**Radio-controlled tracked flail mower for steep slopes**

**Who needs it and why**
- Roadside contractors, municipal depots and vineyards mow banks where nobody should stand, let alone ride a machine.
- They bring it on a trailer, mow from a safe distance and service it in their own workshop.

**Performance**
- 23 PS petrol power, 800 mm cut.
- Works up, down and across slopes of 45 degrees.
- At least 4.5 km/h on level ground.
- Cutting height set from the transmitter, from 15 to 130 mm.
- Controlled from 150 m in line of sight.

**Size, mass and transport**
- At most 1.5 m wide, 1.9 m long and 0.95 m high, with the cutter at any height.
- 530 kg ready to work.
- Carries a 50 mm tow ball to ISO 1103 and pulls 4 kN on level ground that grips.
- Lashing points for the trailer.

**Safety**
- The cutter stands still within 7 s of a stop command or loss of radio.
- Nothing restarts until someone resets it at the machine.
- Thrown stones are held back at the front at every cutting height.

**Environment**
- Rain, dust, wet cuttings and stones, 0 to 35 °C.

**Volume and cost**
- 150 machines a year.
- Works cost of 9,000 euros. There is no budget for tooling that only pays off at thousands a year.
- Wearing parts must be ordinary trade items or simple to make again.

**Design reasoning**

**Standing on a 45 degree bank**

The slope decides the layout. If the tracks ran within the 800 mm cut, a 180 mm track could have its centre no further out than 310 mm. With the centre of mass 500 mm up, a cautious guess, the machine would tip at atan(310/500) = 32 degrees. So I put the tracks outside the cutter, with their centres at 590 mm: atan(590/500) = 50 degrees. The width comes to 1,360 mm. The price is that the tracks press down grass that this pass doesn't cut.

My mass tally comes to about 608 kg, an estimate, and I size the drive for that. Straight up the slope each track needs 608 × 9.81 × sin 45 / 2 = 2.1 kN, plus about 0.2 kN of rolling loss.

**Driving the tracks**

I choose electric travel motors fed by an engine-driven generator. They need no hydraulic circuit, and the machine can move with the cutter stopped. Each side has a 1.8 kW, 11.5 N m servo motor on a size 75 worm gearbox. Both are catalogue units, which suits the cost aim. The motors lie in low housings beside the control box.

A 40:1 worm would give 3,300 / 40 = 82 rpm. With nine teeth at 72 mm pitch that is 3.2 km/h, too slow. At 25:1 it is 132 rpm and 5.1 km/h. Rated torque is 11.5 × 25 × 0.81 = 233 N m; I count on 230, or 2.2 kN at the track's 103 mm radius; the peak is 3.1 kN. The climb is therefore just above the continuous rating and within the peak. The 16 N m motor brakes hold 400 N m at the sprocket, against 217 needed.

The sprocket sits high, above ground stones, so the track wraps it by only 76 degrees. Its teeth are 30 mm high, stand through windows in the rubber and push on the core bars. The disc is laser-cut from 20 mm wear plate. Welded to its hub, it would take hub and keyway with it whenever the teeth wear out, so six M8 bolts hold it to a flange on the hub. They clamp with about 25 kN each, at a radius of 42 mm. Even at a friction of 0.1 that passes 6 × 25 × 0.1 × 42 = 630 N m, against the 400 that the brakes can hold. The shaft runs on into a flanged bearing on the outer frame plate, which takes most of the track's pull.

**Keeping the track on**

A rigid screw tensioner would pass every stone into the frame. Instead the front idler slides in a fork against a die spring of 215 N/mm. Set 18 mm short, the spring gives 3.9 kN and leaves 2 kN in the slack run. After 11 mm more, a tube inside the spring stops the fork. That frees 21 mm of track, and riding over a tooth takes 37. The worst idler load is 1.95 × (3.1 + 2.0) = 9.9 kN. The eight-tooth sprocket asked for below pulls 3.1 × 9/8 = 3.5 kN at its peak, which makes that 1.95 × (3.5 + 2.0) = 10.7 kN. The frame plates are 5 mm S355 with a welded rib. Across a 45 degree slope I expect the front idler to give way by 2 to 3 mm.

**Power to a head that moves**

With the crankshaft fore and aft I would need a bevel gearbox. With it across the machine, belts do the whole job. Three wedge belts go from a clutch-brake on the engine to a jackshaft, 128 to 160 mm, and three more go 1:1 to the rotor. That gives 3,600 × 128/160 = 2,880 rpm and 51 m/s at the flail tips, 170 mm out.

The head lifts through 23.6 degrees. With a pivot 50 mm away from the jackshaft, the belt centres could shift by 20 mm. So the jackshaft runs inside the left lift trunnion, and the belt length doesn't change with height. A sprung, grooved jockey inside the slack span follows the stretch.

I estimate the head at 110 kg, with its centre 0.41 m from the pivot: at most 440 N m. Two 6 kN screw actuators on a 132 mm lever give 1,580 N m. Their pins run in 25 mm slots, so the ground roller and skids can lift the head over a rise.

The rotor carries twenty pairs of Y-flails in five crosses, arranged so that their forces cancel. Each blade pulls with 0.12 kg × 0.12 m × (302 rad/s)² = 1.3 kN. The rotor's stubs are welded in, then ground between centres, because welding pulls them out of line. One bearing is located and the other can slide.

A fixed front curtain would hang too high when the head is raised. A link from the hull turns an intake flap down as the head rises, so its 27 chains end in the cutting plane at every setting.

**Made 150 times a year**

Press tools and castings can't be paid back at this volume. The hull, head, covers and tank are therefore laser-cut, folded and welded. That asks for flat faces, bend radii near the sheet thickness and open corner seams. Pins, rollers and pulleys are turned; guard tubes are sawn or bent. The hood is S355 for stone strikes, and light covers are 2 mm DC01. The flails are hardened 42CrMo4, with two edges so they can be turned round. Engine, gearboxes, bearings, belts and tracks are bought.

**Current, fuel and stopping**

Four 12 V, 20 Ah lead batteries form the 48 V travel supply; a fifth starts the engine. Lead costs less than lithium and weighs more. The generator gives 2.5 kW. At about 70% drive efficiency, that sustains 1,750 W / 4.6 kN = 0.38 m/s straight up 45 degrees. Faster climbing draws on the batteries. Downhill, a 1.5 kW braking resistor outside the box takes the returned energy. At full speed down 45 degrees the drives would return more than that, so steep descents must be slow. The control board sees to that with a tilt sensor. On descents steeper than 10 degrees it holds the speed to what the resistor can take, which at 45 degrees is 1,500 W / 4.2 kN = 0.36 m/s.

Cables leave the control box through five membrane entries, each cable in a hole of its own. The receiver sits outside the steel box. The petrol hose runs from the tap through a filter to the engine's lift pump, on the side away from the silencer.

The disconnect, stop button, watchdog and self-holding relay are in series. Opening any of them cuts travel, sets the brakes, releases the clutch and kills the ignition. Only the reset button closes the loop again. The clutch's 12 N m spring brake acts as 15 N m at the rotor. With an estimated 0.2 kg m², stopping takes 0.2 × 302 / 15 = 4 s.

**Putting it together and getting back in**

The welded hull comes first, then the geared motors. The head is built on the bench and hung on its trunnions. Generator and engine follow, then the tracks, which are levered on before the outer frame plates close them in. Control box and bodywork come last. For rotor belts, the head is raised, the left side panel and belt guard come off, and the jockey swings back 26 degrees. Generator and engine slide forward to release their belts. The electrical plate lifts off four mounts to reach the batteries. A window in the outer frame plate admits the track spanner; the setting is right when the spring's washer stands 11 mm ahead of the window's rear edge.

**Against the brief**

- Power: met, 17 kW or 23 PS. Cut: met as a nominal size, 799 mm over the flail tips.
- Slope: missed, and to be tested. Peak pull covers the climb, but continuous pull is 2.2 kN against 2.3. A sprocket with eight teeth must give 2.2 × 9/8 = 2.5 kN; its hold on the track has to be worked out, and so have new places for front idler and top roller, because the smaller wheel frees 15 mm of track. The machine must be weighed too, since under a tenth of that pull is spare. Lengthwise the idlers stand only 917 mm apart. With the centre of mass midway, the machine stays down on a 45 degree climb only if that centre lies below 458 mm, less than my cautious 500. My tally, taken by height, has about 170 kg of tracks and frames at 200 mm, the raised head's 110 kg at 330 and the other 328 kg at 450. That puts the centre at (170 × 200 + 110 × 330 + 328 × 450) / 608 = 358 mm, good for atan(458/358) = 52 degrees. These are estimates, so its height and its place between the idlers must be measured. Steering on the slope, grip and engine oil supply need trials too.
- Speed: to be tested. Gearing gives 5.1 km/h, but only 4.56 with eight teeth, and a little track slip would take that below 4.5. If it does, the motors need a top speed above 3,300 rpm.
- Cutting height: met, 10 to 150 mm against 15 to 130, set by radio through the actuators' relays.
- Radio range: to be tested.
- Size: met. 1,360 mm wide, 850 mm high over the fuel cap, and about 1,700 mm long with the head raised; the limits are 1,500, 950 and 1,900.
- Mass: missed, about 608 kg against 530. The large track drives, clutch-brake, guards, flap and braking resistor cost it. No cheap change saves 78 kg; can the buyer's trailers carry it?
- Towing: ball met, steady pull missed. Rated pull is 2 × 2.2 = 4.4 kN, less 2 × 0.2 / cos 45 = 0.6 kN of rolling loss on the level. That leaves 3.8 kN, so 4 kN is met only for short pulls, within the motors' peak. Eight teeth give 5.0 less 0.6, or 4.4 kN, continuously. Lashing points: met, two 1.5 t shackles at the rear, and in front a slot of 60 by 30 mm for a strap's hook in each outer frame plate. The M8 eye bolt at the rear carries only 140 kg and must not take a strap. A lug on the hull's front would leave the strap only 14 mm between belt guard and track; from the slots it runs forward and outward past the track. At 5 kN an 11 mm hook presses the 5 mm plate with 5,000 / (11 × 5) = 91 N/mm².
- Cutter stop: about 4 s calculated against 7, to be tested. On loss of radio the watchdog's delay comes on top, and must be set below the 3 s left. Restart only by reset: met by the circuit.
- Stones: the chains reach the cutting plane; to be tested.
- Weather and heat: to be tested. The control box has a filter fan and sealed entries.
- Volume: met by the chosen processes. Cost: not costed; folded sheet, catalogue drives and lead batteries serve it, but parts and labour must be priced against the 9,000 euros before release.
- Wearing parts: met. Belts and bearings are trade items; flails, skids and sprocket discs are cut from plate. With the outer frame plate and the track off, a worn disc is unbolted and its hub stays on the shaft.

**One tooth fewer**

The eight-tooth sprocket isn't in the model that follows yet. It holds up the release, and so do the costing and the buyer's answer on the mass.

design.py (build123d, millimetres) builds the pieces and their assembly, and ends with product, the parts list, where each made piece names the folder of its shop programs. Its other words: bodies: what moves as one, the first standing still; joins: how the copies of a body hold; joints: a tree, each at 0 in the pose drawn; stops: copies that meet at the end of a range; loops: pins that close a linkage; couples: gears, screws, belts and cables; followers: pushed along until they touch; springs: their two ends; cables: drawn only; order: each copy with the way it comes from, and how far; show: about six seconds of the product at work; slings: cloth or cord fast to two bodies; carries: the load of its use; yearly: how many are made in a year; spec: the ratings, loads, sizes and flows of such a product; drives: what moves each axis; tools: tool points with their payload. Part 1 of 6:

FILE: design.py
"""Radio-controlled tracked flail mower for slopes, 23 PS, 800 mm cut. x to the right, y forward from the rear wall, z up."""
import math

from build123d import *


LEFT, RIGHT = SIDES = (-1, 1)
CLEAR = {3: 3.4, 4: 4.5, 5: 5.5, 6: 6.6, 8: 9, 10: 11, 12: 13.5, 16: 17.5}  # clearance holes, ISO 273
PITCH = {3: 0.5, 4: 0.7, 5: 0.8, 6: 1, 8: 1.25, 10: 1.5, 12: 1.75, 16: 2}
BEND_R = {1: 1, 1.5: 2, 2: 2, 3: 3, 4: 5, 5: 6}  # inside radius for each thickness
SKIN = 2  # covers and boxes
EDGE_BREAK = 0.3  # on the cut edges of plates and covers that a hand meets; it is cut, but left undrawn


def polar(centre, radius, angle):
    return centre[0] + radius * math.cos(math.radians(angle)), centre[1] + radius * math.sin(math.radians(angle))


def heading(a, b):
    return math.degrees(math.atan2(b[1] - a[1], b[0] - a[0]))


def ring_of(centre, radius, count, start=0):
    return [polar(centre, radius, start + 360 * k / count) for k in range(count)]


def corners_of(centre, across, up):
    return [(centre[0] + i * across / 2, centre[1] + j * up / 2) for i in SIDES for j in SIDES]


# Tracks: rubber, 180 x 72 x 37. Points of the side view are (y, z); a size that ends in _S is measured from the centre plane.
TRACK_S, TRACK_W, TRACK_LINKS = 590, 180, 37
CARCASS, TREAD, CORD, RIB_W = 20, 18, 6, 26
WHEEL_R, WHEEL_T, TEETH = 97, 20, 9  # sprocket and idlers
SPROCKET_PCD, SPROCKET_FLANGE_D, SPROCKET_FLANGE_T = 84, 108, 12  # the sprocket's disc is bolted to a flange on its hub
TOOTH_H, TOOTH_W, TOOTH_FLANK, TOOTH_TIP, WINDOW_L = 30, 34, 10, 16, 38  # the teeth stand through the track's windows, and pull on its core bars with parallel flanks
AXLE_Z = WHEEL_R + CARCASS + TREAD
REAR_IDLER, SPROCKET, FRONT_IDLER = (150, AXLE_Z), (315, 392), (1067, AXLE_Z)
TRACK_WHEELS = (SPROCKET, FRONT_IDLER, REAR_IDLER)
ROLLER_D, ROLLER_W = 90, 112
ROLLERS = [(REAR_IDLER[0] + k * (FRONT_IDLER[0] - REAR_IDLER[0]) // 4, CARCASS + TREAD + ROLLER_D / 2) for k in (1, 2, 3)]
TOP_RUN, TOP_ANGLE = math.dist(SPROCKET, FRONT_IDLER), heading(SPROCKET, FRONT_IDLER)
TOP_ROLLER = polar(polar(SPROCKET, TOP_RUN / 2, TOP_ANGLE), WHEEL_R - ROLLER_D / 2, TOP_ANGLE + 90)  # carries the top run
FRAME_GAP, FRAME_T, FRAME_R = 120, 5, WHEEL_R - 50  # the plates keep 50 from the rubber wherever no wheel holds it off
ROLLER_LOBE, SPROCKET_LOBE, FRAME_BLEND = 24, 76, 30
FRAME_IN, FRAME_OUT = TRACK_S - FRAME_GAP / 2, TRACK_S + FRAME_GAP / 2
FRAME_SPACERS = [(235, 265), (455, 325), (915, 210)]
FRAME_RIB_YS, FRAME_RIB_Z, FRAME_RIB_H, FRAME_RIB_T = (715, 1095), 107, 20, 8  # between the front roller's bolt and the idler's slot, within the track's width
B6204, B6206, B2207 = (20, 47, 14), (30, 62, 16), (35, 72, 23)  # ball bearings: bore, outside, width
BEARING_SPAN = 68  # between the two bearings of a wheel
FIT = 0.01  # on a radius: a housing that turns is so much tighter on its bearing, a turning shaft half as much, and a shaft that slides in is so much thinner
AXLE_SLEEVE, FORK_SLEEVE = 12, 5.5  # between a wheel's bearings and its plates
TENSION, TENSION_ROD, FORK_T, FORK_H, YOKE_T, FORK_REACH = 55, 290, 6, 50, 15, 104
TAKE_UP = 15  # what is left of the slot ahead of a new track
FORK_W = FRAME_GAP - 0.6
YOKE_Y = FRONT_IDLER[0] - FORK_REACH - YOKE_T
SLIDER = (40, 24, 6)  # the fork's axle slides in the frame plates on these blocks
SEAT_Y, SEAT_T, SEAT_H, SEAT_THREAD = 660, 15, 70, 18
SPRING_HOLE, SPRING_GUIDE, SPRING_FREE = 50, 25, 178  # die spring ISO 10243, extra heavy
PRELOAD, RECOIL = 18, 11  # the spring is set so much shorter than it is free, and a stone pushes the idler so much further to its stop
TRACK_SPRING, SPRING_WASHER = (SPRING_HOLE - 1, SPRING_GUIDE + 1, SPRING_FREE - PRELOAD), (45, 17, 6)
WASHER_Y = SEAT_Y + SEAT_T + TRACK_SPRING[2]
RECOIL_TUBE_YS = (SEAT_Y - 5, WASHER_Y - RECOIL)  # it passes through its seat, and is welded behind it
RECOIL_TUBE = (SPRING_GUIDE, 3.5, RECOIL_TUBE_YS[1] - RECOIL_TUBE_YS[0])  # guides the spring outside and the rod inside, and stops the washer
SPANNER_WINDOW = (58, 84)
LASHING_AT, LASHING_SLOT = (765, 215), (60, 30)  # a slot in each outer frame plate, for the hook of a front lashing strap
NUT_Y, TENSION_NUT_H, JAM_NUT_H = WASHER_Y + SPRING_WASHER[2], 19.6, 8
SEAT_BOLTS = [(SEAT_Y + SEAT_T / 2, AXLE_Z + k * 19) for k in SIDES]
UCFL_PITCH, UCFL_FOOT, UCFL_H = 99, 14, 36  # flanged bearing unit UCFL205

# Hull
HULL_S, HULL_T, FLOOR_Z, HULL_REAR, HULL_FRONT = 490, 4, 230, -10, 960
HULL_IN, KEEL_Z = HULL_S - HULL_T, FLOOR_Z - HULL_T
BAR, BAR_WALL = 40, 3
CRUSH_D, CRUSH_WALL = 18, 2.5  # where a bolt passes through a crossbar
DECK_Z = FLOOR_Z + BAR
BARS = (HULL_REAR + BAR / 2, 285, HULL_FRONT - BAR / 2)  # y of the crossbars
CARRIER_H, CARRIER_WALL, FLANGE, FLANGE_T, FLANGE_PITCH = 60, 4, 100, 12, 72  # track carriers
CARRIERS = [(y, KEEL_Z - CARRIER_H / 2) for y in (345, 770)]
RIB_YS = (CARRIERS[0][0] - BAR / 2, CARRIERS[1][0] + BAR / 2)  # engine bearers and actuator anchors span from carrier to carrier
FRAME_BOLTS = [p for c in CARRIERS for p in corners_of(c, FLANGE_PITCH, FLANGE_PITCH)]

# Travel drive: worm gearbox size 75 and a servo motor of the 130 frame
WORM_CENTRES, WORM_RATIO, WORM_D, GEAR_FACE, GEAR_HUB, GEAR_INPUT, GEAR_PCD, GEAR_BORE, PAD_T = 75, 25, 34, 56, 60, 112.5, 115, 28, 15
GEAR_S = HULL_IN - PAD_T - GEAR_FACE
GEAR_BOLTS = ring_of(SPROCKET, GEAR_PCD / 2, 4, 45)
MOTOR_FRAME, MOTOR_PITCH, MOTOR_FLANGE, MOTOR_PILOT, MOTOR_SHAFT = 130, 102.5, 12, 110, 22
MOTOR_L, BRAKE_D, BRAKE_L, ENCODER_D, ENCODER_L, TERMINAL_BOX = 140, 110, 35, 76, 20, (30, 80)
MOTOR_Y, MOTOR_Z = SPROCKET[0] - GEAR_INPUT, SPROCKET[1] + WORM_CENTRES
SHAFT_START, HUB_S, HUB_END = GEAR_S - GEAR_HUB + 1, 535, FRAME_OUT - UCFL_H
KEY_W, KEY_H, KEY_SEAT, KEY_TOP = 8, 7, 4, 3.3  # DIN 6885 for shafts of 22 to 30
SEAT_W = KEY_W - 2 * FIT  # P9
GEAR_KEY, HUB_KEY, PULLEY_KEY = 80, 70, 25
WASHER_T = 4  # the end washers are hardened, since they bridge the hubs' bores

# Rear body
BOX_S, BOX_L, SEAM_Z, SEAM = 340, 305, 558, 2
SHOULDER_Z, TOP_Z, LID_S, PANEL_RUN = 654, 748, 252, 163
PANEL_ANGLE = math.degrees(math.atan2(TOP_Z - SHOULDER_Z, PANEL_RUN))
HOUSING_S, HOUSING_KNEE, HOUSING_RUN, HOUSING_LIP = 345, 564, 70, 35
CLINCH_HOLE, CLINCH_BODY = {3: 4.2, 4: 5.4, 6: 8.7}, {3: (6.3, 1.5), 4: (7.9, 2), 6: (11, 4)}  # self-clinching nuts
WELD_NUT_HOLE = 10.5  # DIN 929 M8
HOUSING_SCREWS = [(20, 310), (20, 540), (100, SHOULDER_Z - 20), (275, SHOULDER_Z - 20)]
BEAM_S, BEAM_FRONT, BEAM_HEM = 405, 437, 642
BEAM_END = HULL_S + SKIN
BEAM_BOLTS = [(340, 610), (402, 610)]
SIDE_PANEL_SCREWS = [(480, 560), (620, 480), (765, 415)]
HINGE_XS, HINGE_L, HINGE_W, HINGE_T, KNUCKLE = (-262, 0, 262), 72, 50, 1.5, 7
HINGE_HOLES = (50, 15)  # pitch along the pin, and distance from it
LID_AXIS, LID_SWING = (-KNUCKLE / 2, SEAM_Z), 100  # until its stays are taut
STAY_Y, STAY_ZS, STAY_D, STAY_REACH, STAY_LUG_T = 220, (538, 638), 3, 8, 3
STAY_EYE = (STAY_Y, STAY_ZS[1])
STAY_L = round(math.dist(polar(LID_AXIS, math.dist(LID_AXIS, STAY_EYE), heading(LID_AXIS, STAY_EYE) + LID_SWING), (STAY_Y, STAY_ZS[0])))
FOAM_T, RIM_W = 3, 16  # the seals are squeezed to the width of the seam
LATCH_S, LATCH_Y, LATCH_REACH, LATCH_HOLES, CATCH_HOLES = 179, 294, 19.5, (-10, -28), (8, 11)
LATCH_PIVOT, BAIL_PIVOT, BAIL_WIRE, LATCH_SWING = (0, 7), (-6, 6.3), 2.5, 130
CONTROL_ROW = 71  # up the panel from its rear edge
CONTROLS = {"disconnect": (-205, 20), "key": (-139, 22.3), "stop": (-82, 22.3), "lamp": (-52, 8.2), "start": (-25, 19.2), "reset": (11, 19.2),
            "volts": (112, 52.4), "hours": (187, 52.4), "pair": (243, 19.2)}  # x, and the hole in the panel
ROCKER_X, ROCKER_HOLE, DISCONNECT_PITCH = 53, (22, 30), 44
AUXILIARY = (36, 22, -45)  # the terminals of the disconnect's auxiliary contact
SOCKETS, SOCKET_HOLE, SOCKET_PITCH = [(2, 437), (127, 437)], 42, 55
THROTTLE_AT, THROTTLE_HOLE, THROTTLE_PITCH, THROTTLE_SWING = (-424, 200), (46, 66), 96, 30
BEACON_S, BEACON_Y, BEACON_D, BEACON_PCD = 314, 371, 115, 104

# Hitch and lashing points
HITCH_Y, HITCH_W, HITCH_T, JAW_W, JAW_ZS, HITCH_PIN, BALL_Z = -102, 130, 10, 54, (188, 243), 22, 316
CLIP_TILT = 45
HITCH_BOLTS = [(k * 46, FLOOR_Z + BAR / 2) for k in SIDES]
SHACKLE_S, SHACKLE_AT, LUG_T = 434, (-36, FLOOR_Z + BAR / 2), 10
EYE_AT, EYE_Z, EYE_LUG_T = (102, -34), 234, 6

# Electrical bay
BOX_BOLTS = [(k * 280, y) for k in SIDES for y in (14, BARS[1])]
BATTERY, BATTERY_Y = (77, 181, 167), 195
BATTERY_XS = [k * BATTERY[0] for k in range(-2, 3)]
BATTERY_Z, BANK_S = DECK_Z + 2 * SKIN, BATTERY_XS[-1] + BATTERY[0] / 2
STRAP_W, STRAP_T, STRAP_FOOT, STRAP_ROOM, CUSHION_T, CUSHION_GAP = 40, 3, 42, 15, 8, 5.5
STOP_L, STOP_H, STOP_SLIDE = 90, 48, 5  # a padded stop slides up to each end of the row, which may be 10 longer or shorter
STRAP_BOLTS = [(k * (BANK_S + STRAP_ROOM + 28), BATTERY_Y) for k in SIDES]
LEDGE_Z, LEDGE_T, MOUNT_H, PLATE_T = 458, 3, 20, 6
PLATE_Z = LEDGE_Z + MOUNT_H + PLATE_T
PLATE_Y, FOOT_PLATE, TERMINAL = 190, 3, (24, -76)
MOUNTS = corners_of((0, PLATE_Y), 620, 170)
PLATE, PLATE_NOTCH = (640, 204), (225, 130)  # the notch leaves the batteries' posts and fuses open: its half width, and the y of its edge
UNITS = {"controller": ((-180, 215), (200, 130, 60)), "relays": ((15, 162), (170, 56, 45)), "contactor": ((135, 250), (76, 50, 70)),
         "precharge": ((205, 160), (165, 40, 20)), "regulator": ((238, 235), (104, 84, 36))}  # centre on the plate, and size over the feet
POST_H, FUSE_TONGUE, FUSE_H, FUSE_STUDS = 6, 3, 22, corners_of((0, -42), 28, 26)  # fuse blocks on the plus posts
RESISTOR_AT, RESISTOR = (45, 881), (485, 50, 107)  # on the hull's floor ahead of the engine, in the open air
RESISTOR_BOLTS = [(RESISTOR_AT[0] + k * (RESISTOR[0] / 2 - 13), RESISTOR_AT[1]) for k in SIDES]
FILTER_FAN, OUTLET_FILTER, VENT_HOLE, VENT_FRAME, VENT_BORE, FAN_DEPTH = (262, 352), (-170, 650), 125, 145, 116, 60  # (x, z): air comes in beside the batteries, and leaves above the controller
BOARD_AT, BOARD, BOARD_CORNER, BOARD_HOLES, BOARD_SCREW, STANDOFF = (10, 238), (130, 90, 1.6), 3, (120, 80), 3.2, 10
UNIT_STUDS = {"controller": [(x, -46) for x in range(-76, 77, 19)], "contactor": [(-13, 0), (13, 0)], "precharge": [(-40, 0), (40, 0)], "regulator": [(x, -28) for x in (-22, 0, 22)]}
SERVO_PLUGS, RELAY_PLUGS = (-55, 0, 55), [(x, y) for x in range(-60, 61, 20) for y in (-13, 13)]
BOARD_PLUGS = {"J1": (-45, -37), "J4": (-26, -37), "J3": (0.5, -37), "J9": (24, -37), "J5": (-39.5, 37), "J6": (-17, 37), "J7": (5.25, 37), "J8": (38, 37)}  # their middles
ENTRY_HOLE, ENTRY_RING = 40, ring_of((0, 0), 10, 5)  # membrane cable entries, and where they are pierced
MOTOR_WAY, LOOM_WAYS = (70, 527), [(-40, 527), (40, 527), (154, 462)]  # (y, z) in the side walls and (x, z) in the front wall
ENTRY_CABLES = {"Motor entry": (8, 8, 6, 4, 8), "Left loom entry": (4, 9, 5, 7, 7), "Right loom entry": (4, 7, 5, 10, 4), "Starter entry": (0, 8, 0, 0, 8)}  # diameters round the ring
RECEIVER_AT, RECEIVER = (60, 726), (90, 28, 20)  # ahead of the cross beam, under the open sky

# Guard frame: pipe 33.7 x 2.6. Points are (s, y, z).
PIPE, PIPE_WALL, PIPE_BEND, FOOT_T = 33.7, 2.6, 70, 5
RAIL = [(405, BEAM_FRONT + 12, 732), (405, 685, 765), (486, 717, 764), (282, 893, 792)]  # foot, elbow, tip, corner of the crown
CROWN_LEG, POST_PAD = 90, (56, 34, 4)
WING_GUSSET = [(70, 0), (100, -24, 10), (243, -5, 2), (243, 0)]  # along a diagonal from the wing's tip, and down from its underside
SPARE_PLUG = ((493, 700, 714), (457, 700, 689))  # hangs under the right wing, for a work lamp: the end of its lead, and its mouth
POST_Y = RAIL[3][1] + PIPE / 2 + POST_PAD[2]
POST_FOOT = (320, 60, 6)
POST = [(175, POST_Y, RAIL[3][2]), (175, 1010, RAIL[3][2]), (100, 1125, 610), (100, BARS[2], 400), (100, BARS[2], DECK_Z + POST_FOOT[2])]
POST_BOLTS = [(k * 145, BARS[2]) for k in SIDES]
FOOT_Y, FOOT_BOLTS = 398, (34, 80)  # down the sloping end of the cross beam
NOSE_LAP, CHEEK, CHIN_H = 35, (375, 930, 762), 80
GRILLE_TOP, NOSE_BOLTS = 0.18, (0.36, 0.64)  # as shares of the sloping part of a post
ROOF_RISE, ROOF_T, GRILLE_ROWS = 11, 3, ((118, 60), (170, 50))  # down the grille, and the length of the slots
ROOF_FRONT, GUSSET_S = POST[1][1] - 42, 266
HEADLAMP_S, HEADLAMP_PITCH = 62, 84

# Engine: V-twin with its crankshaft across the machine
CRANK_H, BEARER_T = 134, 8
CRANK = (620, FLOOR_Z + BEARER_T + CRANK_H)
ENGINE_FACE, CRANK_D, CRANK_END, CRANK_KEY = -170, 28.6, -280, 6.35  # SAE 1 1/8 inch keyed shaft
ENGINE_BOLTS = corners_of((-50, CRANK[0]), 150, 196)
ENGINE_SLIDE, GENERATOR_SLIDE = (-28, 20), (-48, 20)  # back to tension a belt and forward to change it
ENGINE_SLOTS, ENGINE_SLOT_L = [(x, y + sum(ENGINE_SLIDE) / 2) for x, y in ENGINE_BOLTS], ENGINE_SLIDE[1] - ENGINE_SLIDE[0]
ENGINE_BASE, JACK_LUG_T, JACK_H, JACK_L, JACK_NUT_H = 120, 10, 12, 80, 8.4  # one jack screw pushes the engine back on the belts' side, and the other keeps it square
JACKS = [(ENGINE_BOLTS[0][0], RIGHT, ENGINE_SLIDE[1] + 4), (ENGINE_BOLTS[2][0], LEFT, 4 - ENGINE_SLIDE[0])]  # x, ahead of the engine (1) or behind it, and the gap to the lug
SILENCER_X, SILENCER_Z, SILENCER_R, SILENCER_Y, PORT = -268, 654, 70, (472, 846), (125, 200)
SHIELD_Z, SHIELD_T, SHIELD_R, SHIELD_X = 740, 1, 76, SILENCER_X + SILENCER_R + 13
SHIELD_TOP_SCREW, SHIELD_SIDE_SCREW = (-274, 665), (800, 635)
TAIL_D, TAIL_WALL, TAIL_Z, TAIL_BEND, TAIL_PITCH, TAIL_FLANGE_T = 28, 1.5, 684, 45, 56, 4
TAIL_Y, TAIL_RUN_Y = SILENCER_Y[1] + 10, 935  # the pipe clears the nose with the engine slid right forward
TAIL = [(SILENCER_X, TAIL_Y + TAIL_FLANGE_T, TAIL_Z), (SILENCER_X, TAIL_RUN_Y, TAIL_Z), (-415, TAIL_RUN_Y, TAIL_Z), (-480, TAIL_RUN_Y, 658)]  # it blows out over the side panel, away from the belts
GENERATOR, GENERATOR_S, GENERATOR_PCD, BRACKET_T = (433, 330), 209, 100, 5
GENERATOR_FEET = [(-GENERATOR_S - 45, GENERATOR[0] + y) for y in (-8, 44)]
TANK_X, TANK_W, TANK_L, TANK_Z, TANK_R, TANK_BASE_T = 292, 148, 280, (486, 820), 102, 3
STAND_L, STAND_W, STAND_FOOT, STAND_T = 360, 140, 40, 4
TANK_BOLTS = corners_of((TANK_X, CRANK[0]), 100, TANK_L + 30)
STAND_BOLTS = corners_of((TANK_X, CRANK[0]), 100, STAND_L + 46)
NECK_D, NECK_H = 48, 26
TAP_AT, TAP_THREAD, TAP_PITCH, TAP_BOSS, TAP_TAIL = (CRANK[0], 507), 14, 1.5, (25, 8, 18), (34, 18)  # the tap is in reach on the tank's outer side; its boss: outside, height, spigot
FILTER_AT, FILTER_AXIS, FILTER_L, FILTER_LUG_T = (TANK_X, 430), (32, 16), 80, 2  # on the stand's rear leg
PUMP_AT, PUMP_S, PUMP_D, CARBURETTOR = (-65, 188), (180, 204), 50, (40, -20, 188)  # about the crankshaft: the lift pump on the fan cover, and where its hose ends
UPRIGHT, UPRIGHT_Z, EARTH_Z = 25, (495, 770), 740  # box section on the tank's inner side, with the screw of its earth lead

# Belts: three cogged wedge belts XPA 12.7 x 10 to a stage, in SPA grooves to ISO 4183, and one A section 13 x 8 for the generator
XPA_BELT, A_BELT, GROOVE_PITCH, GROOVE_DEPTH, FLANK = (12.7, 10, 2.8), (13, 8, 3.3), 15, 14, 19
PULLEY_W, PULLEY_BOSS, PULLEY_RECESS = 48, 7, 13
GROOVES = [PULLEY_W / 2 + k * GROOVE_PITCH for k in (-1, 0, 1)]
CLUTCH_D, INPUT_D, HEAD_D, FAN_D, GENERATOR_D = 128, 160, 140, 110, 70  # pitch diameters
GENERATOR_BELT_S = 188
CLUTCH_S, CLUTCH_R, TORQUE_ARM, TORQUE_ARM_T = 200, 80, 98.4, 3
TORQUE_SLEEVE, TORQUE_FLOAT = (20, 10.5, 40), 1.5  # a pin on the engine's SAE 7.75 inch bolt circle; the clutch's forked arm floats on it, 1.5 across and 4 along
TORQUE_PIN = (CRANK[0] + TORQUE_ARM, CRANK[1])
DRIVE_WALLS, DRIVE_YS, DRIVE_TOP, DRIVE_LIP, DRIVE_LID_T = (-364, -228), (375, 995), 545, 22, 1.5  # guard of the engine's belts: x of its side and its inner wall, and its ends
DRIVE_SCREWS = {"Drive guard side-1": (DRIVE_WALLS[0] + 13, (440, 815), (560, 815)), "Drive guard front-1": (DRIVE_WALLS[1] + 13, (880, 965), (805, 890))}  # x, and y at the top and at the foot

# Head and lift
PIVOT, ROTOR, TIP_R, CUT_HEIGHTS = (900, 450), (1225, 220), 170, (10, 150)
ARM_L, ARM_ANGLE = math.dist(PIVOT, ROTOR), heading(PIVOT, ROTOR)
LIFT = [round(math.degrees(math.asin((h + TIP_R - PIVOT[1]) / ARM_L)) - ARM_ANGLE, 1) for h in CUT_HEIGHTS]
HEAD_S, HEAD_T = 408, 8
HEAD_OUT = HEAD_S + HEAD_T
CHEEK_S, CHEEK_T, TRUNNION_D, TRUNNION_PCD, TRUNNION_FLANGE = 381, 15, 80, 112, 12
TRUNNION_IN, TRUNNION_OUT = 302, 426
TRUNNION_BOLTS = ring_of(PIVOT, TRUNNION_PCD / 2, 4, 45)
BUSH_D, BUSH_LIP, BOSS_D, BOSS_L, BUSH_PLAY, END_PLAY = 88, 3, 108, 25, 0.4, 1.5  # bosses and pivot plates are each welded on a mandrel; the play covers their pull
BOSS_S = CHEEK_S + CHEEK_T + END_PLAY + BUSH_LIP
INPUT_BELTS = [TRUNNION_IN - PULLEY_BOSS - z for z in reversed(GROOVES)]
HEAD_BELTS = [TRUNNION_OUT + PULLEY_BOSS + z for z in GROOVES]
HORN, ANCHOR, TAB_R, FLOAT = polar(PIVOT, 135, 135), (617, 323), 15, 25  # the pins run in slots, so that roller and skids can lift the rotor by 60
HORN_END = polar(HORN, FLOAT, heading(ANCHOR, HORN))
ACTUATOR_L, ACTUATOR_EYE, STROKE = math.dist(ANCHOR, HORN), 28, (-40.5, 19.5)
JOCKEY, JOCKEY_PIVOT, JOCKEY_TAIL = (polar(polar(PIVOT, along, ARM_ANGLE), up, ARM_ANGLE + 90) for along, up in ((215, 83), (105, 35), (112, -40)))  # it runs inside the belts' slack span
JOCKEY_D, JOCKEY_SWING = 100, (-26, 12)  # swung back, it lets the belts lift off; the other way it follows 1% of stretch
JOCKEY_ARM_T, JOCKEY_EYE_R, JOCKEY_EAR, JOCKEY_HUB, JOCKEY_BUSH = 6, 23, (40, 8), (35, 37.5), (20, 26, 15, 32, 3)  # the bushes: bore, outside, length, flange, and its thickness
STUD_COLLAR, STUD_L = 4, 44
JOCKEY_ARM_S = HEAD_OUT + STUD_COLLAR + JOCKEY_BUSH[4]
JOCKEY_S = JOCKEY_ARM_S + JOCKEY_ARM_T + STUD_COLLAR
JOCKEY_SPRING, HOOK_S, PEG_D, PEG_GROOVE = (3.6, 26), 447, 16, (12, 4)  # wire and outside; it pulls with 315 N, which keeps 360 N in the slack span, and 225 when the belts have stretched
GUARD_R, GUARD_S = 84, 484  # the belt guard comes off sideways, with the head raised and the side panel off
GUARD_WHEELS = [(*PIVOT, GUARD_R), (*polar(JOCKEY_PIVOT, math.dist(JOCKEY_PIVOT, JOCKEY), heading(JOCKEY_PIVOT, JOCKEY) + JOCKEY_SWING[1]), JOCKEY_D / 2 + 10), (*ROTOR, GUARD_R)]
GUARD_POSTS = [polar(polar(PIVOT, along, ARM_ANGLE), up, ARM_ANGLE + 90) for along, up in ((88, 66), (295, -40))]  # one stops the jockey's arm, and the other holds its spring
BROW = [(1335, 414), (1463, 205)]
HOOD_T, HOOD = 3, [(962, 118), (1031, 225), (1031, 300), (1145, 414), *BROW, (1451, 183)]  # its tail flares over the roller, and leaves 80 for the cuttings to pass; its lip turns them back under the rotor
BUMPER_ANGLE = heading(*BROW)
BUMPER = polar(polar(BROW[1], -205, BUMPER_ANGLE), BAR / 2, BUMPER_ANGLE + 90)  # the head's crossbar lies on the hood's brow
# The intake flap slides over the hood's lip like a visor. A link from the hull turns it down as the head rises, so that its chains end in the cutting plane at every height.
FLAP_HINGE, FLAP_R, FLAP_FOLDS, FLAP_EDGE, FLAP_BAR, FLAP_SWING, HEAD_NOSE = (1327, 188), 148, (41, 20, -1, -22), 1511, 25, (-28, 13), 137
FLAP = [polar(FLAP_HINGE, FLAP_R, angle) for angle in FLAP_FOLDS]
FLAP_BUSH, FLAP_PLAY, LINK_T = (16, 10.2, 12), 1.5, 10
FLAP_S, LINK_S = HEAD_OUT + FLAP_PLAY, HEAD_OUT + FLAP_PLAY + HEAD_T
FLAP_HORN, LINK_PIN, LINK_SLEEVE = polar(FLAP_HINGE, 74, 60), (950, 560), (20, 10.5, 30)
CHAINS, CHAIN_PITCH, CHAIN_Y, CHAIN, CHAIN_LINKS, CHAIN_ROD = 27, 30, 1495, (5, 21, 17), 4, 6  # DIN 5685 A: wire, pitch, width. Pointing straight at the rotor, a chain ends 20 or more short of the flails
CHAIN_XS = [(k - (CHAINS - 1) / 2) * CHAIN_PITCH for k in range(CHAINS)]
CHAIN_Z, CHAIN_ROD_L = FLAP[-1][1] + CHAIN_ROD / 2, 875
DRUM_D, DRUM_WALL, DRUM_L, DISC_S, DISC_T = 114.3, 6, 800, 368, 20
HOUSING_PILOT, HOUSING_FLANGE, ROTOR_FLOAT = 90, 10, 1.5  # the right bearing slides so far each way; on the left two rings fill that play
HOUSING_CLIP, HOUSING_GROOVE = 2.5, (75, 2.65)  # DIN 472, 72
ROTOR_BOLTS = ring_of(ROTOR, 61, 4, 45)
ROTOR_SLOT, RELIEF = 48, (2.5, 0.3)  # the way in for the journals; width and depth of the groove at a ground shoulder
FLAILS, FLAIL_PITCH, FLAIL_R = 20, 38, 88
FLAIL_W, FLAIL_T, FLAIL_SHANK, FLAIL_LEG, FLAIL_BEND, FLAIL_BEVEL = 40, 4, 45, 50, 10, 25
FLAIL_GAP, FLAIL_LUG_T, FLAIL_BUSH, EDGE_START, EDGE_LAND = 8.8, 6, 18, 12, 0.4
# Five crosses of four flails, each a fifth of a turn on from the last: their forces cancel within a cross, and their couples along the drum.
STATIONS = [((k - (FLAILS - 1) / 2) * FLAIL_PITCH, (90 * k + 72 * (k // 4)) % 360) for k in range(FLAILS)]  # x, and angle round the drum
ROLL, ROLL_D, ROLL_L, ROLL_WALL, ROLL_DISC_T = (1068, 57), 76.1, 770, 3.6, 10  # at the lowest cut the head rides on its roller
ROLL_BOLTS = ring_of(ROLL, UCFL_PITCH / 2, 2)
SKID_AT, SKID_L, SKID_W, SKID_H, SKID_T, SKID_HOLES = (1145, 32), 200, 50, 70, 5, [(30, 48), (87, 48), (165, 48)]  # the middle screw holds the slot filler
SKID_BOLTS = [polar(polar(SKID_AT, u, -LIFT[0]), v, 90 - LIFT[0]) for u, v in SKID_HOLES]


# Sketches, sheet-metal features and places that the pieces share

LOW = (Align.CENTER, Align.CENTER, Align.MIN)


def spot(at, z=(0, 0, 1), x=None):
    return Plane(at, x_dir=x, z_dir=z).location


def beside(x, at=(0, 0)):
    """The side view at x: its own x runs forward, its y up and its z to the right."""
    return spot((x, *at), (1, 0, 0), (0, 1, 0))


def both_plates(s, thick, at=(0, 0)):
    return [beside(-s - thick, at), beside(s, at)]


def outward(s, points, sides=SIDES, way=1):
    """Places on each side, s from the centre plane, whose z points out (way -1: in) and whose x points forward."""
    return [spot((side * s, y, z), (side * way, 0, 0), (0, 1, 0)) for side in sides for y, z in points]


def upright(z, points, way=1):
    return [spot((x, y, z), (0, 0, way), (1, 0, 0)) for x, y in points]


def facing(y, points, way=-1):
    """Places (x, z) on a wall at y, whose z points to the rear (way 1: forward)."""
    return [spot((x, y, z), (0, way, 0), (1, 0, 0)) for x, z in points]


def shifted(places, z=0, points=((0, 0),), flip=False):
    return [at * Pos(x, y, z) * Rot(180 * flip, 0, 0) for at in places for x, y in points]


def mirrored(point, side=LEFT):
    return Vector(side * point[0], point[1], point[2])


def rounded_path(points, radii, closed=False):
    """Straights through the points, with an arc of the given radius at each corner."""
    points, turns = [Vector(p) for p in points], []
    for k, (p, r) in enumerate(zip(points, radii)):
        if r and (closed or 0 < k < len(points) - 1):
            u, v = (points[k - 1] - p).normalized(), (points[(k + 1) % len(points)] - p).normalized()
            half = math.radians(u.get_angle(v)) / 2
            turns.append((p + u * (r / math.tan(half)), p + (u + v).normalized() * (r / math.sin(half) - r), p + v * (r / math.tan(half))))
        else:
            turns.append((p,))
    edges = []
    for turn, after in zip(turns, turns[1:] + [turns[0] if closed else None]):
        if len(turn) == 3:
            edges.append(Edge.make_three_point_arc(*turn))
        if after and (after[0] - turn[-1]).length > 1e-6:
            edges.append(Edge.make_line(turn[-1], after[0]))
    return Wire(edges)


def face_up(wire):
    face = Face(wire)
    return face if face.normal_at().Z > 0 else -face


def outline(*corners):
    """A flat outline through corners (x, y) or (x, y, radius)."""
    return face_up(rounded_path([c[:2] for c in corners], [c[2] if len(c) > 2 else 0 for c in corners], closed=True))


def half_section(*corners):
    """The half section of a round piece through corners (r, z), to revolve about z."""
    return Plane.XZ * outline(*corners)


def span_angles(wheels):
    """For wheels (x, y, radius) in clockwise order: the angle at which a band leaves each for the next. A negative radius lies outside the band."""
    return [heading(a, b) + math.degrees(math.acos((a[2] - b[2]) / math.dist(a[:2], b[:2]))) for a, b in zip(wheels, wheels[1:] + wheels[:1])]


def band(wheels, grow=0):
    """The closed line round the wheels, grow further out; it starts where it runs onto the first."""
    angles, edges = span_angles(wheels), []
    for k, (x, y, r) in enumerate(wheels):
        on, off, after = angles[k - 1], angles[k], wheels[(k + 1) % len(wheels)]
        middle = on - (on - off) % 360 / 2 if r > 0 else on + (off - on) % 360 / 2
        edges.append(Edge.make_three_point_arc(*(polar((x, y), r + grow, a) for a in (on, middle, off))))
        edges.append(Edge.make_line(polar((x, y), r + grow, off), polar(after, after[2] + grow, off)))
    return Wire(edges)


def wrap(wheels, grow=0):
    return face_up(band(wheels, grow))


def folded(t, *faces, r=None):
    """Sheet t thick, folded. Each face lists its sharp corners on the outer skin (the first anticlockwise from outside) and is folded from the
    first earlier face that it shares an edge with. Other shared edges are corner seams, left open for the weld."""
    r, faces = r or BEND_R[t], [[Vector(p) for p in face] for face in faces]
    edges = lambda face: list(zip(face, face[1:] + face[:1]))
    bends = {}
    for k in range(1, len(faces)):
        parent, a, b = next((i, a, b) for i in range(k) for a, b in edges(faces[i]) if a in faces[k] and b in faces[k])
        if (a, b) in edges(faces[k]):
            faces[k].reverse()
        bends[parent, k] = a, b
    normals = [sum((a.cross(b) for a, b in edges(face)), Vector()).normalized() for face in faces]
    outside = lambda i, j, a, b: normals[j].dot((b - a).cross(normals[i])) > 0

    def setback(i, a, b):
        j = next((j for j, face in enumerate(faces) if (b, a) in edges(face)), None)
        if j is None:
            return 0
        slope = math.tan(math.radians(normals[i].get_angle(normals[j])) / 2)
        return (r + t * outside(i, j, a, b)) * slope if (i, j) in bends or (j, i) in bends else t * slope + 0.25

    flats = []
    for i, (face, n) in enumerate(zip(faces, normals)):
        inward, backs = [n.cross(b - a).normalized() for a, b in edges(face)], [setback(i, a, b) for a, b in edges(face)]
        flats.append([p + (inward[k].cross(n) * backs[k - 1] + n.cross(inward[k - 1]) * backs[k]) / inward[k - 1].dot(inward[k].cross(n)) for k, p in enumerate(face)])
    solids = [Solid.extrude(Face(Wire.make_polygon(flat)), n * -t) for flat, n in zip(flats, normals)]
    for (i, j), (a, b) in bends.items():
        along, n = (b - a).normalized(), normals[i]
        (p, q), (u, v) = edges(flats[i])[faces[i].index(a)], edges(flats[j])[faces[j].index(b)]
        p, q = p + along * max(0, (v - p).dot(along)), q + along * min(0, (u - q).dot(along))
        axis = Axis(p - n * (r + t), along) if outside(i, j, a, b) else Axis(p + n * r, -along)
        solids.append(Solid.revolve(Face(Wire.make_polygon([p, q, q - n * t, p - n * t])), n.get_angle(normals[j]), axis))
    return solids[0].fuse(*solids[1:], tol=1e-5).clean()


def ribbon(points, start, end, axis="x"):
    """The faces of a strip that runs through the points and is start to end wide along the axis; the metal lies to the right of its run."""
    at = (lambda w, u, v: (w, u, v)) if axis == "x" else (lambda w, u, v: (u, -w, v))
    start, end = (start, end) if axis == "x" else (-end, -start)
    return [[at(start, *a), at(end, *a), at(end, *b), at(start, *b)] for a, b in zip(points, points[1:])]


def holes(d, places, reach=6):
    """Holes along z of each place, reach to each side of it."""
    with Locations(*places):
        Cylinder(d / 2, 2 * reach, mode=Mode.SUBTRACT)


def circles(d, points):
    """Holes in the open sketch."""
    with Locations(*points):
        Circle(d / 2, mode=Mode.SUBTRACT)


def slots(d, length, points, angle=0):
    with Locations(*points):
        SlotCenterToCenter(length, d, rotation=angle, mode=Mode.SUBTRACT)


def rod(d, start, end, at=(0, 0), mode=Mode.ADD):
    """A cylinder along z."""
    with Locations((*at, start)):
        Cylinder(d / 2, end - start, align=LOW, mode=mode)


def block(xs, ys, zs, r=0, mode=Mode.ADD):
    """A block between the limits, with its upright edges rounded."""
    face = outline((xs[0], ys[0], r), (xs[1], ys[0], r), (xs[1], ys[1], r), (xs[0], ys[1], r))
    extrude(Pos(0, 0, zs[0]) * face, zs[1] - zs[0], mode=mode)


def blind_hole(d, depth, place):
    """A tapped hole, with the core drill's cone three pitches below the thread."""
    core, foot = (d - PITCH[d]) / 2, -depth - 3 * PITCH[d]
    section = half_section((0, 0), (d / 2, 0), (d / 2, -depth), (core, -depth), (core, foot), (0, foot - 0.6 * core))
    add(place * Solid.revolve(section, 360, Axis.Z), mode=Mode.SUBTRACT)


def key_seat(d, middle, length):
    """A keyseat on the +x side of a shaft."""
    seat = outline(*[(i * length / 2, j * SEAT_W / 2, SEAT_W / 2) for i, j in ((-1, -1), (1, -1), (1, 1), (-1, 1))])
    extrude(Plane((d / 2 - KEY_SEAT, 0, middle), x_dir=(0, 0, 1), z_dir=(1, 0, 0)) * seat, KEY_H, mode=Mode.SUBTRACT)


def keyway(d, start, end, w=KEY_W, top=KEY_TOP):
    block((0, d / 2 + top), (-w / 2, w / 2), (start, end), mode=Mode.SUBTRACT)


def tube_face(d, wall):
    return Face(Wire.make_circle(d / 2), [Wire.make_circle(d / 2 - wall)])


def bent_tube(points, d, wall, r):
    """A tube bent through the points, with one radius at every corner."""
    with BuildPart() as tube:
        sweep(Plane(points[0], z_dir=Vector(points[1]) - Vector(points[0])) * tube_face(d, wall), rounded_path(points, [r] * len(points)))
    return tube.part


def plain_ring(outside, bore, high):
    with BuildPart() as ring:
        extrude(tube_face(outside, (outside - bore) / 2), high)
    return ring.part


# Hull: one weldment

def make_hull_floor():
    with BuildPart() as floor:
        with BuildSketch():
            with Locations((0, (HULL_REAR + HULL_FRONT) / 2)):
                Rectangle(2 * HULL_IN, HULL_FRONT - HULL_REAR)
            with Locations((0, (BARS[0] + BARS[1]) / 2)):
                RectangleRounded(2 * BOX_S - 40, BARS[1] - BARS[0] - 2 * BAR, 30, mode=Mode.SUBTRACT)  # under the control box
            slots(CLEAR[10], ENGINE_SLOT_L, ENGINE_SLOTS, 90)
            slots(CLEAR[8], GENERATOR_SLIDE[1] - GENERATOR_SLIDE[0], [(x, y + sum(GENERATOR_SLIDE) / 2) for x, y in GENERATOR_FEET], 90)
            circles(CLEAR[6], [(x, y) for x, _, feet in DRIVE_SCREWS.values() for y in feet])
            circles(CLEAR[8], BOX_BOLTS + STAND_BOLTS + RESISTOR_BOLTS)
            circles(CLEAR[10], POST_BOLTS)
            circles(20, corners_of((0, 520), 900, 720))  # drains
        extrude(amount=HULL_T)
    return floor.part


def make_hull_side():
    rear = [(BOX_L - SEAM, SHOULDER_Z), (HOUSING_RUN, SHOULDER_Z, 4), (0, HOUSING_KNEE, 4), (0, DECK_Z), (HULL_REAR, DECK_Z), (HULL_REAR, KEEL_Z)]
    front = [(HULL_FRONT, KEEL_Z), (HULL_FRONT, DECK_Z, 10), (840, 330, 60), (795, 400, 60), (795, 432, 10), (560, 545, 40), (500, BEAM_HEM - SEAM, 20), (BOX_L - SEAM, BEAM_HEM - SEAM)]  # the belt guard dips past its front corner
    with BuildPart() as side:
        with BuildSketch():
            add(outline(*rear, *front))
            circles(50, [SPROCKET])
            circles(CLEAR[8], GEAR_BOLTS)
            circles(CLEAR[6], HOUSING_SCREWS)
            circles(WELD_NUT_HOLE, BEAM_BOLTS + SIDE_PANEL_SCREWS)
        extrude(amount=HULL_T)
    return side.part


def box_section(wide, high, wall, length):
    """Hollow section along x."""
    with BuildPart() as tube:
        with BuildSketch(Plane.YZ):
            RectangleRounded(wide, high, 2 * wall)
            RectangleRounded(wide - 2 * wall, high - 2 * wall, wall, mode=Mode.SUBTRACT)
        extrude(amount=length / 2, both=True)
    return tube.part


def make_rear_crossbar():
    with BuildPart() as bar:
        add(box_section(BAR, BAR, BAR_WALL, 2 * HULL_IN))
        holes(CRUSH_D, upright(0, [(x, y - BARS[0]) for x, y in BOX_BOLTS if y < BARS[1]]), BAR)
        holes(CRUSH_D, facing(0, [(x, 0) for x, _ in HITCH_BOLTS]), BAR)
    return bar.part


def make_middle_crossbar():
    with BuildPart() as bar:
        add(box_section(BAR, BAR, BAR_WALL, 2 * HULL_IN))
        holes(CRUSH_D, upright(0, [(x, 0) for x, y in BOX_BOLTS if y == BARS[1]]), BAR)
    return bar.part


def make_front_crossbar():
    with BuildPart() as bar:
        add(box_section(BAR, BAR, BAR_WALL, 2 * HULL_IN))
        holes(CRUSH_D, upright(0, [(x, 0) for x, _ in POST_BOLTS]), BAR)
    return bar.part


def make_crush_tube():
    return plain_ring(CRUSH_D, CRUSH_D - 2 * CRUSH_WALL, BAR)


def make_track_carrier():
    return box_section(BAR, CARRIER_H, CARRIER_WALL, 2 * (FRAME_IN - FRAME_T - FLANGE_T))


def make_carrier_flange():
    with BuildPart() as flange:
        with BuildSketch():
            RectangleRounded(FLANGE + 4, FLANGE + 4, 12)
            circles(12, corners_of((0, 0), FLANGE_PITCH, FLANGE_PITCH))
            circles(16, [(0, 0)])  # vents the carrier
        extrude(amount=FLANGE_T)
    return flange.part


def make_gearbox_pad():
    with BuildPart() as pad:
        with BuildSketch():
            Circle(GEAR_PCD / 2 + 14)
            circles(50, [(0, 0)])
            circles(CLEAR[8], ring_of((0, 0), GEAR_PCD / 2, 4, 45))
        extrude(amount=PAD_T)
    return pad.part


def make_pivot_plate():
    bar, top = HULL_FRONT - BAR, PIVOT[1] + 76
    with BuildPart() as plate:
        with BuildSketch():
            add(outline((780, FLOOR_Z), (bar, FLOOR_Z), (bar, DECK_Z), (HULL_FRONT, DECK_Z), (PIVOT[0] + 78, top, 70), (PIVOT[0] - 68, top, 70)))
            add(wrap([(*PIVOT, 60), (*LINK_PIN, 16)]))  # horn for the link of the intake flap
            circles(TRUNNION_D, [PIVOT])
            circles(10, [*TRUNNION_BOLTS, LINK_PIN])
            circles(60, [(PIVOT[0] - 25, 315)])
        extrude(amount=CHEEK_T)
    return plate.part


def make_actuator_anchor():
    (rear, front), y, low, high = RIB_YS, ANCHOR[0], FLOOR_Z + 25, FLOOR_Z + 50
    with BuildPart() as anchor:
        with BuildSketch():
            add(outline((rear, FLOOR_Z), (front, FLOOR_Z), (front, low, 5), (y + 30, high, 20), polar(ANCHOR, TAB_R, 10), polar(ANCHOR, TAB_R, 150), (y - 80, high, 30), (rear, low, 5)))
            with Locations(ANCHOR):
                Circle(TAB_R)
            circles(10.2, [ANCHOR])
        extrude(amount=HEAD_T)
    return anchor.part


def make_engine_bearer():
    with BuildPart() as bearer:
        with BuildSketch():
            with Locations((0, sum(RIB_YS) / 2)):
                RectangleRounded(60, RIB_YS[1] - RIB_YS[0], 8)
            slots(CLEAR[10], ENGINE_SLOT_L, [(0, y) for _, y in ENGINE_SLOTS[:2]], 90)
        extrude(amount=BEARER_T)
    return bearer.part


def make_jack_lug():
    """Stands on an engine bearer."""
    with BuildPart() as lug:
        with BuildSketch():
            add(outline((-20, -JACK_H), (20, -JACK_H), (14, 13, 6), (-14, 13, 6)))
            circles(10, [(0, 0)])
        extrude(amount=JACK_LUG_T)
    return lug.part


def make_shackle_lug():
    reach = HULL_REAR - SHACKLE_AT[0]
    with BuildPart() as lug:
        with BuildSketch():
            add(outline((reach, -14), (reach, 14), (-14, 14, 14), (-14, -14, 14)))
            circles(13, [(0, 0)])
        extrude(amount=LUG_T)
    return lug.part


def make_eye_lug():
    reach = HULL_REAR - EYE_AT[1]
    with BuildPart() as lug:
        with BuildSketch():
            add(outline((14, reach), (-14, reach), (-14, -14, 14), (14, -14, 14)))
            circles(CLEAR[8], [(0, 0)])
        extrude(amount=EYE_LUG_T)
    return lug.part


def make_hitch_plate():
    low, half = JAW_ZS[0] - 10, HITCH_W / 2
    with BuildPart() as plate:
        with BuildSketch():
            add(outline((half, DECK_Z, 6), (-half, DECK_Z, 6), (-half, FLOOR_Z - 4, 10), (-38, low, 8), (38, low, 8), (half, FLOOR_Z - 4, 10)))
            circles(CLEAR[12], HITCH_BOLTS)
        extrude(amount=HITCH_T)
    return plate.part


def make_hitch_jaw():
    reach, half = HULL_REAR - HITCH_T - HITCH_Y, JAW_W / 2
    with BuildPart() as jaw:
        with BuildSketch():
            add(outline((half, reach), (-half, reach), (-half, -half, half), (half, -half, half)))
            circles(HITCH_PIN + 0.6, [(0, 0)])
        extrude(amount=HITCH_T)
    return jaw.part


def make_ball_pin():
    """Pin with a 50 mm ball to ISO 1103; its collar bears on z = 0."""
    ball, tip = BALL_Z - JAW_ZS[1] - HITCH_T, JAW_ZS[0] - JAW_ZS[1] - HITCH_T - 32
    with BuildPart() as pin:
        revolve(half_section((0, tip), (8, tip), (HITCH_PIN / 2, tip + 6), (HITCH_PIN / 2, 0), (22, 0), (22, 10), (14, 16, 8), (14, ball), (0, ball)), Axis.Z)
        with Locations((0, 0, ball)):
            Sphere(25)
        rod(30, ball + 23, ball + 26, mode=Mode.SUBTRACT)
        holes(4.5, [beside(0, (0, tip + 20))], HITCH_PIN)
    return pin.part


def make_r_clip():
    """4 mm R-clip for the ball pin: its straight leg lies along x."""
    far = (HITCH_PIN / 2 + 2.5) / math.cos(math.radians(CLIP_TILT))
    with BuildPart() as clip:
        path = rounded_path([(32, 0), (-46, 0), (-46, -26), (-26, -26), (-13.5, -4), (-7, -far), (7, -far), (13.5, -4), (30, -16)], [0, 10, 10, 8, 3, 6, 6, 3, 0])
        sweep(Plane((32, 0, 0), z_dir=(-1, 0, 0)) * Face(Wire.make_circle(2)), path)
    return clip.part


def make_shackle_bow():
    """Bow shackle of 11 mm: the pin lies along z, the bow hangs toward -y."""
    with BuildPart() as bow:
        path = Edge.make_three_point_arc((0, -13, 12), (0, -54, 0), (0, -13, -12))
        sweep(Plane(path @ 0, z_dir=path % 0) * Face(Wire.make_circle(5.2)), path)
        for side in SIDES:
            with BuildSketch(Plane.XY.offset(side * 12)):
                add(wrap([(0, 0, 12.5), (0, -13, 6.5)]))
            extrude(amount=6, both=True)
        rod(12, -20, 0, mode=Mode.SUBTRACT)
        rod(12.4, 0, 20, mode=Mode.SUBTRACT)
    return bow.part

def make_shackle_pin():
    with BuildPart() as pin:
        rod(12, -20, 18)
        rod(20, 18, 22)
        with BuildSketch(Plane.YZ):
            with Locations((0, 31)):
                Circle(10.5)
                Circle(3.5, mode=Mode.SUBTRACT)
        extrude(amount=3.5, both=True)
    return pin.part


def make_eye_bolt():
    """DIN 580 M8."""
    with BuildPart() as eye:
        rod(8, -16, 0)
        rod(20, 0, 6)
        with Locations(Location((0, 0, 19), (90, 0, 0))):
            Torus(14, 4)
    return eye.part


# Tracks and their frames

TRACK_LINE = [(*c, WHEEL_R) for c in TRACK_WHEELS]


def track_stations(offset):
    """A place at each link on the inner face: x runs up the rear run, z points out."""
    cord = band(TRACK_LINE, CORD)
    ways = [(cord @ u, cord % u) for u in ((k + offset) / TRACK_LINKS % 1 for k in range(TRACK_LINKS))]
    return [spot(p, Vector(0, 0, 1).cross(t), t) * Pos(0, 0, -CORD) for p, t in ways]


def make_track():
    half, rib = TRACK_W / 2, RIB_W / 2
    with BuildPart() as crown:
        extrude(wrap(TRACK_LINE, CARCASS + TREAD), half - 1, both=True)
        for end in (0, -1):
            face = crown.faces().filter_by(Plane.XY).sort_by(Axis.Z)[end]
            chamfer(face.edges(), 11, 50, reference=face)
    with BuildPart() as lugs:  # a block over the core bar, and a swept lug to each side of it
        with BuildSketch(Plane.XY.offset(8)):
            Rectangle(30, RIB_W)
            with BuildLine():
                for side in SIDES:
                    ThreePointArc((42, side * (rib - 1)), (10, side * 48), (-10, side * (half + 2)))
                    Line((-10, side * (half + 2)), (-42, side * (half + 2)))
                    ThreePointArc((-42, side * (half + 2)), (-24, side * 48), (6, side * (rib - 1)))
                Line((42, rib - 1), (42, 1 - rib))
                Line((6, rib - 1), (6, 1 - rib))
            make_face()
        extrude(amount=CARCASS + TREAD)
    with BuildPart() as horns:  # guide horns of a core bar
        for side in SIDES:
            extrude(Plane.XZ.offset(side * 21) * outline((-14, 4), (14, 4), (6, -22), (-6, -22)), 9, both=True)
    with BuildPart() as track:
        with BuildSketch():
            add(wrap(TRACK_LINE, CARCASS))
            add(wrap(TRACK_LINE), mode=Mode.SUBTRACT)
        extrude(amount=half, both=True)
        add([(at * lugs.part.solid()).intersect(crown.part.solid()).solid() for at in track_stations(0.5)])
        add([at * horn for at in track_stations(0.5) for horn in horns.part.solids()])
        with Locations(*track_stations(0)):
            Box(WINDOW_L, RIB_W, 2 * (CARCASS + TREAD) + 4, mode=Mode.SUBTRACT)  # windows for the sprocket's teeth
    return track.part


def frame_plate():
    """A narrow triangle, with a lobe for the sprocket's bearing and for each roller."""
    hollow = lambda a, b, along: (*polar(polar(a, along, heading(a, b)), FRAME_R + FRAME_BLEND, heading(a, b) + 90), -FRAME_BLEND)
    lobe = lambda a, b, along, at: [hollow(a, b, along - 70), (*at, ROLLER_LOBE), hollow(a, b, along + 70)]
    top = [(*SPROCKET, SPROCKET_LOBE), hollow(SPROCKET, FRONT_IDLER, 130), *lobe(SPROCKET, FRONT_IDLER, TOP_RUN / 2, TOP_ROLLER), (FRONT_IDLER[0] + TAKE_UP, AXLE_Z, FRAME_R)]
    bottom = [wheel for at in reversed(ROLLERS) for wheel in lobe(FRONT_IDLER, REAR_IDLER, FRONT_IDLER[0] - at[0], at)]
    with BuildSketch() as plate:
        add(wrap([*top, *bottom, (*REAR_IDLER, FRAME_R), hollow(REAR_IDLER, SPROCKET, math.dist(REAR_IDLER, SPROCKET) - 130)]))
        circles(12.5, [REAR_IDLER, *ROLLERS, TOP_ROLLER, *FRAME_SPACERS])
        with Locations((FRONT_IDLER[0] + (TAKE_UP - TENSION) / 2, AXLE_Z)):
            RectangleRounded(TENSION + TAKE_UP + SLIDER[0], SLIDER[1] + 0.6, 2, mode=Mode.SUBTRACT)
        circles(CLEAR[8], SEAT_BOLTS)
        add(outline((490, 150, 20), (655, 150, 20), (655, 265, 20), (490, 320, 20)), mode=Mode.SUBTRACT)  # lets the mud out
    return plate.sketch


def make_inner_frame_plate():
    with BuildPart() as plate:
        with BuildSketch():
            add(frame_plate())
            circles(CLEAR[12], FRAME_BOLTS)
            circles(50, [SPROCKET])
            circles(22, GEAR_BOLTS)  # for a socket on the gearbox's bolts
        extrude(amount=FRAME_T)
    return plate.part


def make_outer_frame_plate():
    with BuildPart() as plate:
        with BuildSketch():
            add(frame_plate())
            circles(CLEAR[12], ring_of(SPROCKET, UCFL_PITCH / 2, 2))
            circles(30, [SPROCKET])
            with Locations((RECOIL_TUBE_YS[1] + SPANNER_WINDOW[0] / 2, AXLE_Z + 36)):
                RectangleRounded(*SPANNER_WINDOW, 12, mode=Mode.SUBTRACT)  # for the spanner on the tension nut; its rear edge marks the end of the recoil tube
            with Locations((340, 205)):
                RectangleRounded(140, 110, 20, mode=Mode.SUBTRACT)
            with Locations(LASHING_AT):
                SlotOverall(*LASHING_SLOT, mode=Mode.SUBTRACT)
        extrude(amount=FRAME_T)
    return plate.part


def make_frame_rib():
    """Stands on a frame plate at x = 0, and carries the front idler's side load back to the carrier."""
    (rear, front), toe = FRAME_RIB_YS, 6
    with BuildPart() as rib:
        with BuildSketch():
            add(outline((0, rear), (toe, rear, 3), (FRAME_RIB_H, rear + 60, 40), (FRAME_RIB_H, front - 100, 40), (toe, front, 3), (0, front)))
        extrude(amount=FRAME_RIB_T / 2, both=True)
    return rib.part


def axle(length, seats=True):
    """Bar 25, tapped M12 at both ends; with seats for two 6204 bearings."""
    end, seat, shoulder = length / 2, B6204[0] / 2 - FIT, BEARING_SPAN / 2
    half = [(12.5, shoulder - 0.5), (12, shoulder), (seat, shoulder), (seat, end - 1), (seat - 1, end)] if seats else [(12.5, end - 1), (11.5, end)]
    with BuildPart() as bar:
        revolve(half_section((0, -end), *[(r, -z) for r, z in reversed(half)], *half, (0, end)), Axis.Z)
        for way in SIDES:
            blind_hole(12, 28, spot((0, 0, way * end), (0, 0, way)))
    return bar.part


def make_wheel_axle():
    return axle(FRAME_GAP)


def make_fork_axle():
    return axle(FORK_W - 2 * FORK_T)


def make_frame_spacer():
    return axle(FRAME_GAP, seats=False)


def wheel_bore(end):
    """From the end face to the bore: a seat for a 6204 with its lead-in."""
    seat, shoulder = B6204[1] / 2 - FIT, BEARING_SPAN / 2
    return [(seat + 1, end), (seat, end - 1), (seat, shoulder), (20, shoulder)]


def make_road_roller():
    end, rim = ROLLER_W / 2, ROLLER_D / 2
    half = [(21, 31), (rim, 31), (rim, end - 2), (rim - 2, end), *wheel_bore(end)[:3], (16, BEARING_SPAN / 2)]
    with BuildPart() as roller:
        revolve(half_section(*half, *[(r, -z) for r, z in reversed(half)]), Axis.Z)
    return roller.part


def make_idler_hub():
    end = BEARING_SPAN / 2 + B6204[2] + 2
    bore = wheel_bore(end)
    with BuildPart() as hub:
        revolve(half_section((29, -end), (30, 1 - end), (30, end - 1), (29, end), *bore, *[(r, -z) for r, z in reversed(bore)]), Axis.Z)
    return hub.part


def make_idler_disc():
    with BuildPart() as disc:
        with BuildSketch():
            Circle(WHEEL_R)
            circles(60.3, [(0, 0)])
            circles(34, ring_of((0, 0), 64, 7))
        extrude(amount=WHEEL_T)
    return disc.part


def make_fork_arm():
    with BuildPart() as arm:
        with BuildSketch():
            add(outline((-FORK_REACH, -FORK_H / 2), (22, -FORK_H / 2, 20), (22, FORK_H / 2, 20), (-FORK_REACH, FORK_H / 2)))
            circles(12.3, [(0, 0)])
        extrude(amount=FORK_T)
    return arm.part


def make_fork_yoke():
    with BuildPart() as yoke:
        with BuildSketch():
            Rectangle(FORK_W, FORK_H)
            circles(16, [(0, 0)])
        extrude(amount=YOKE_T)
    return yoke.part
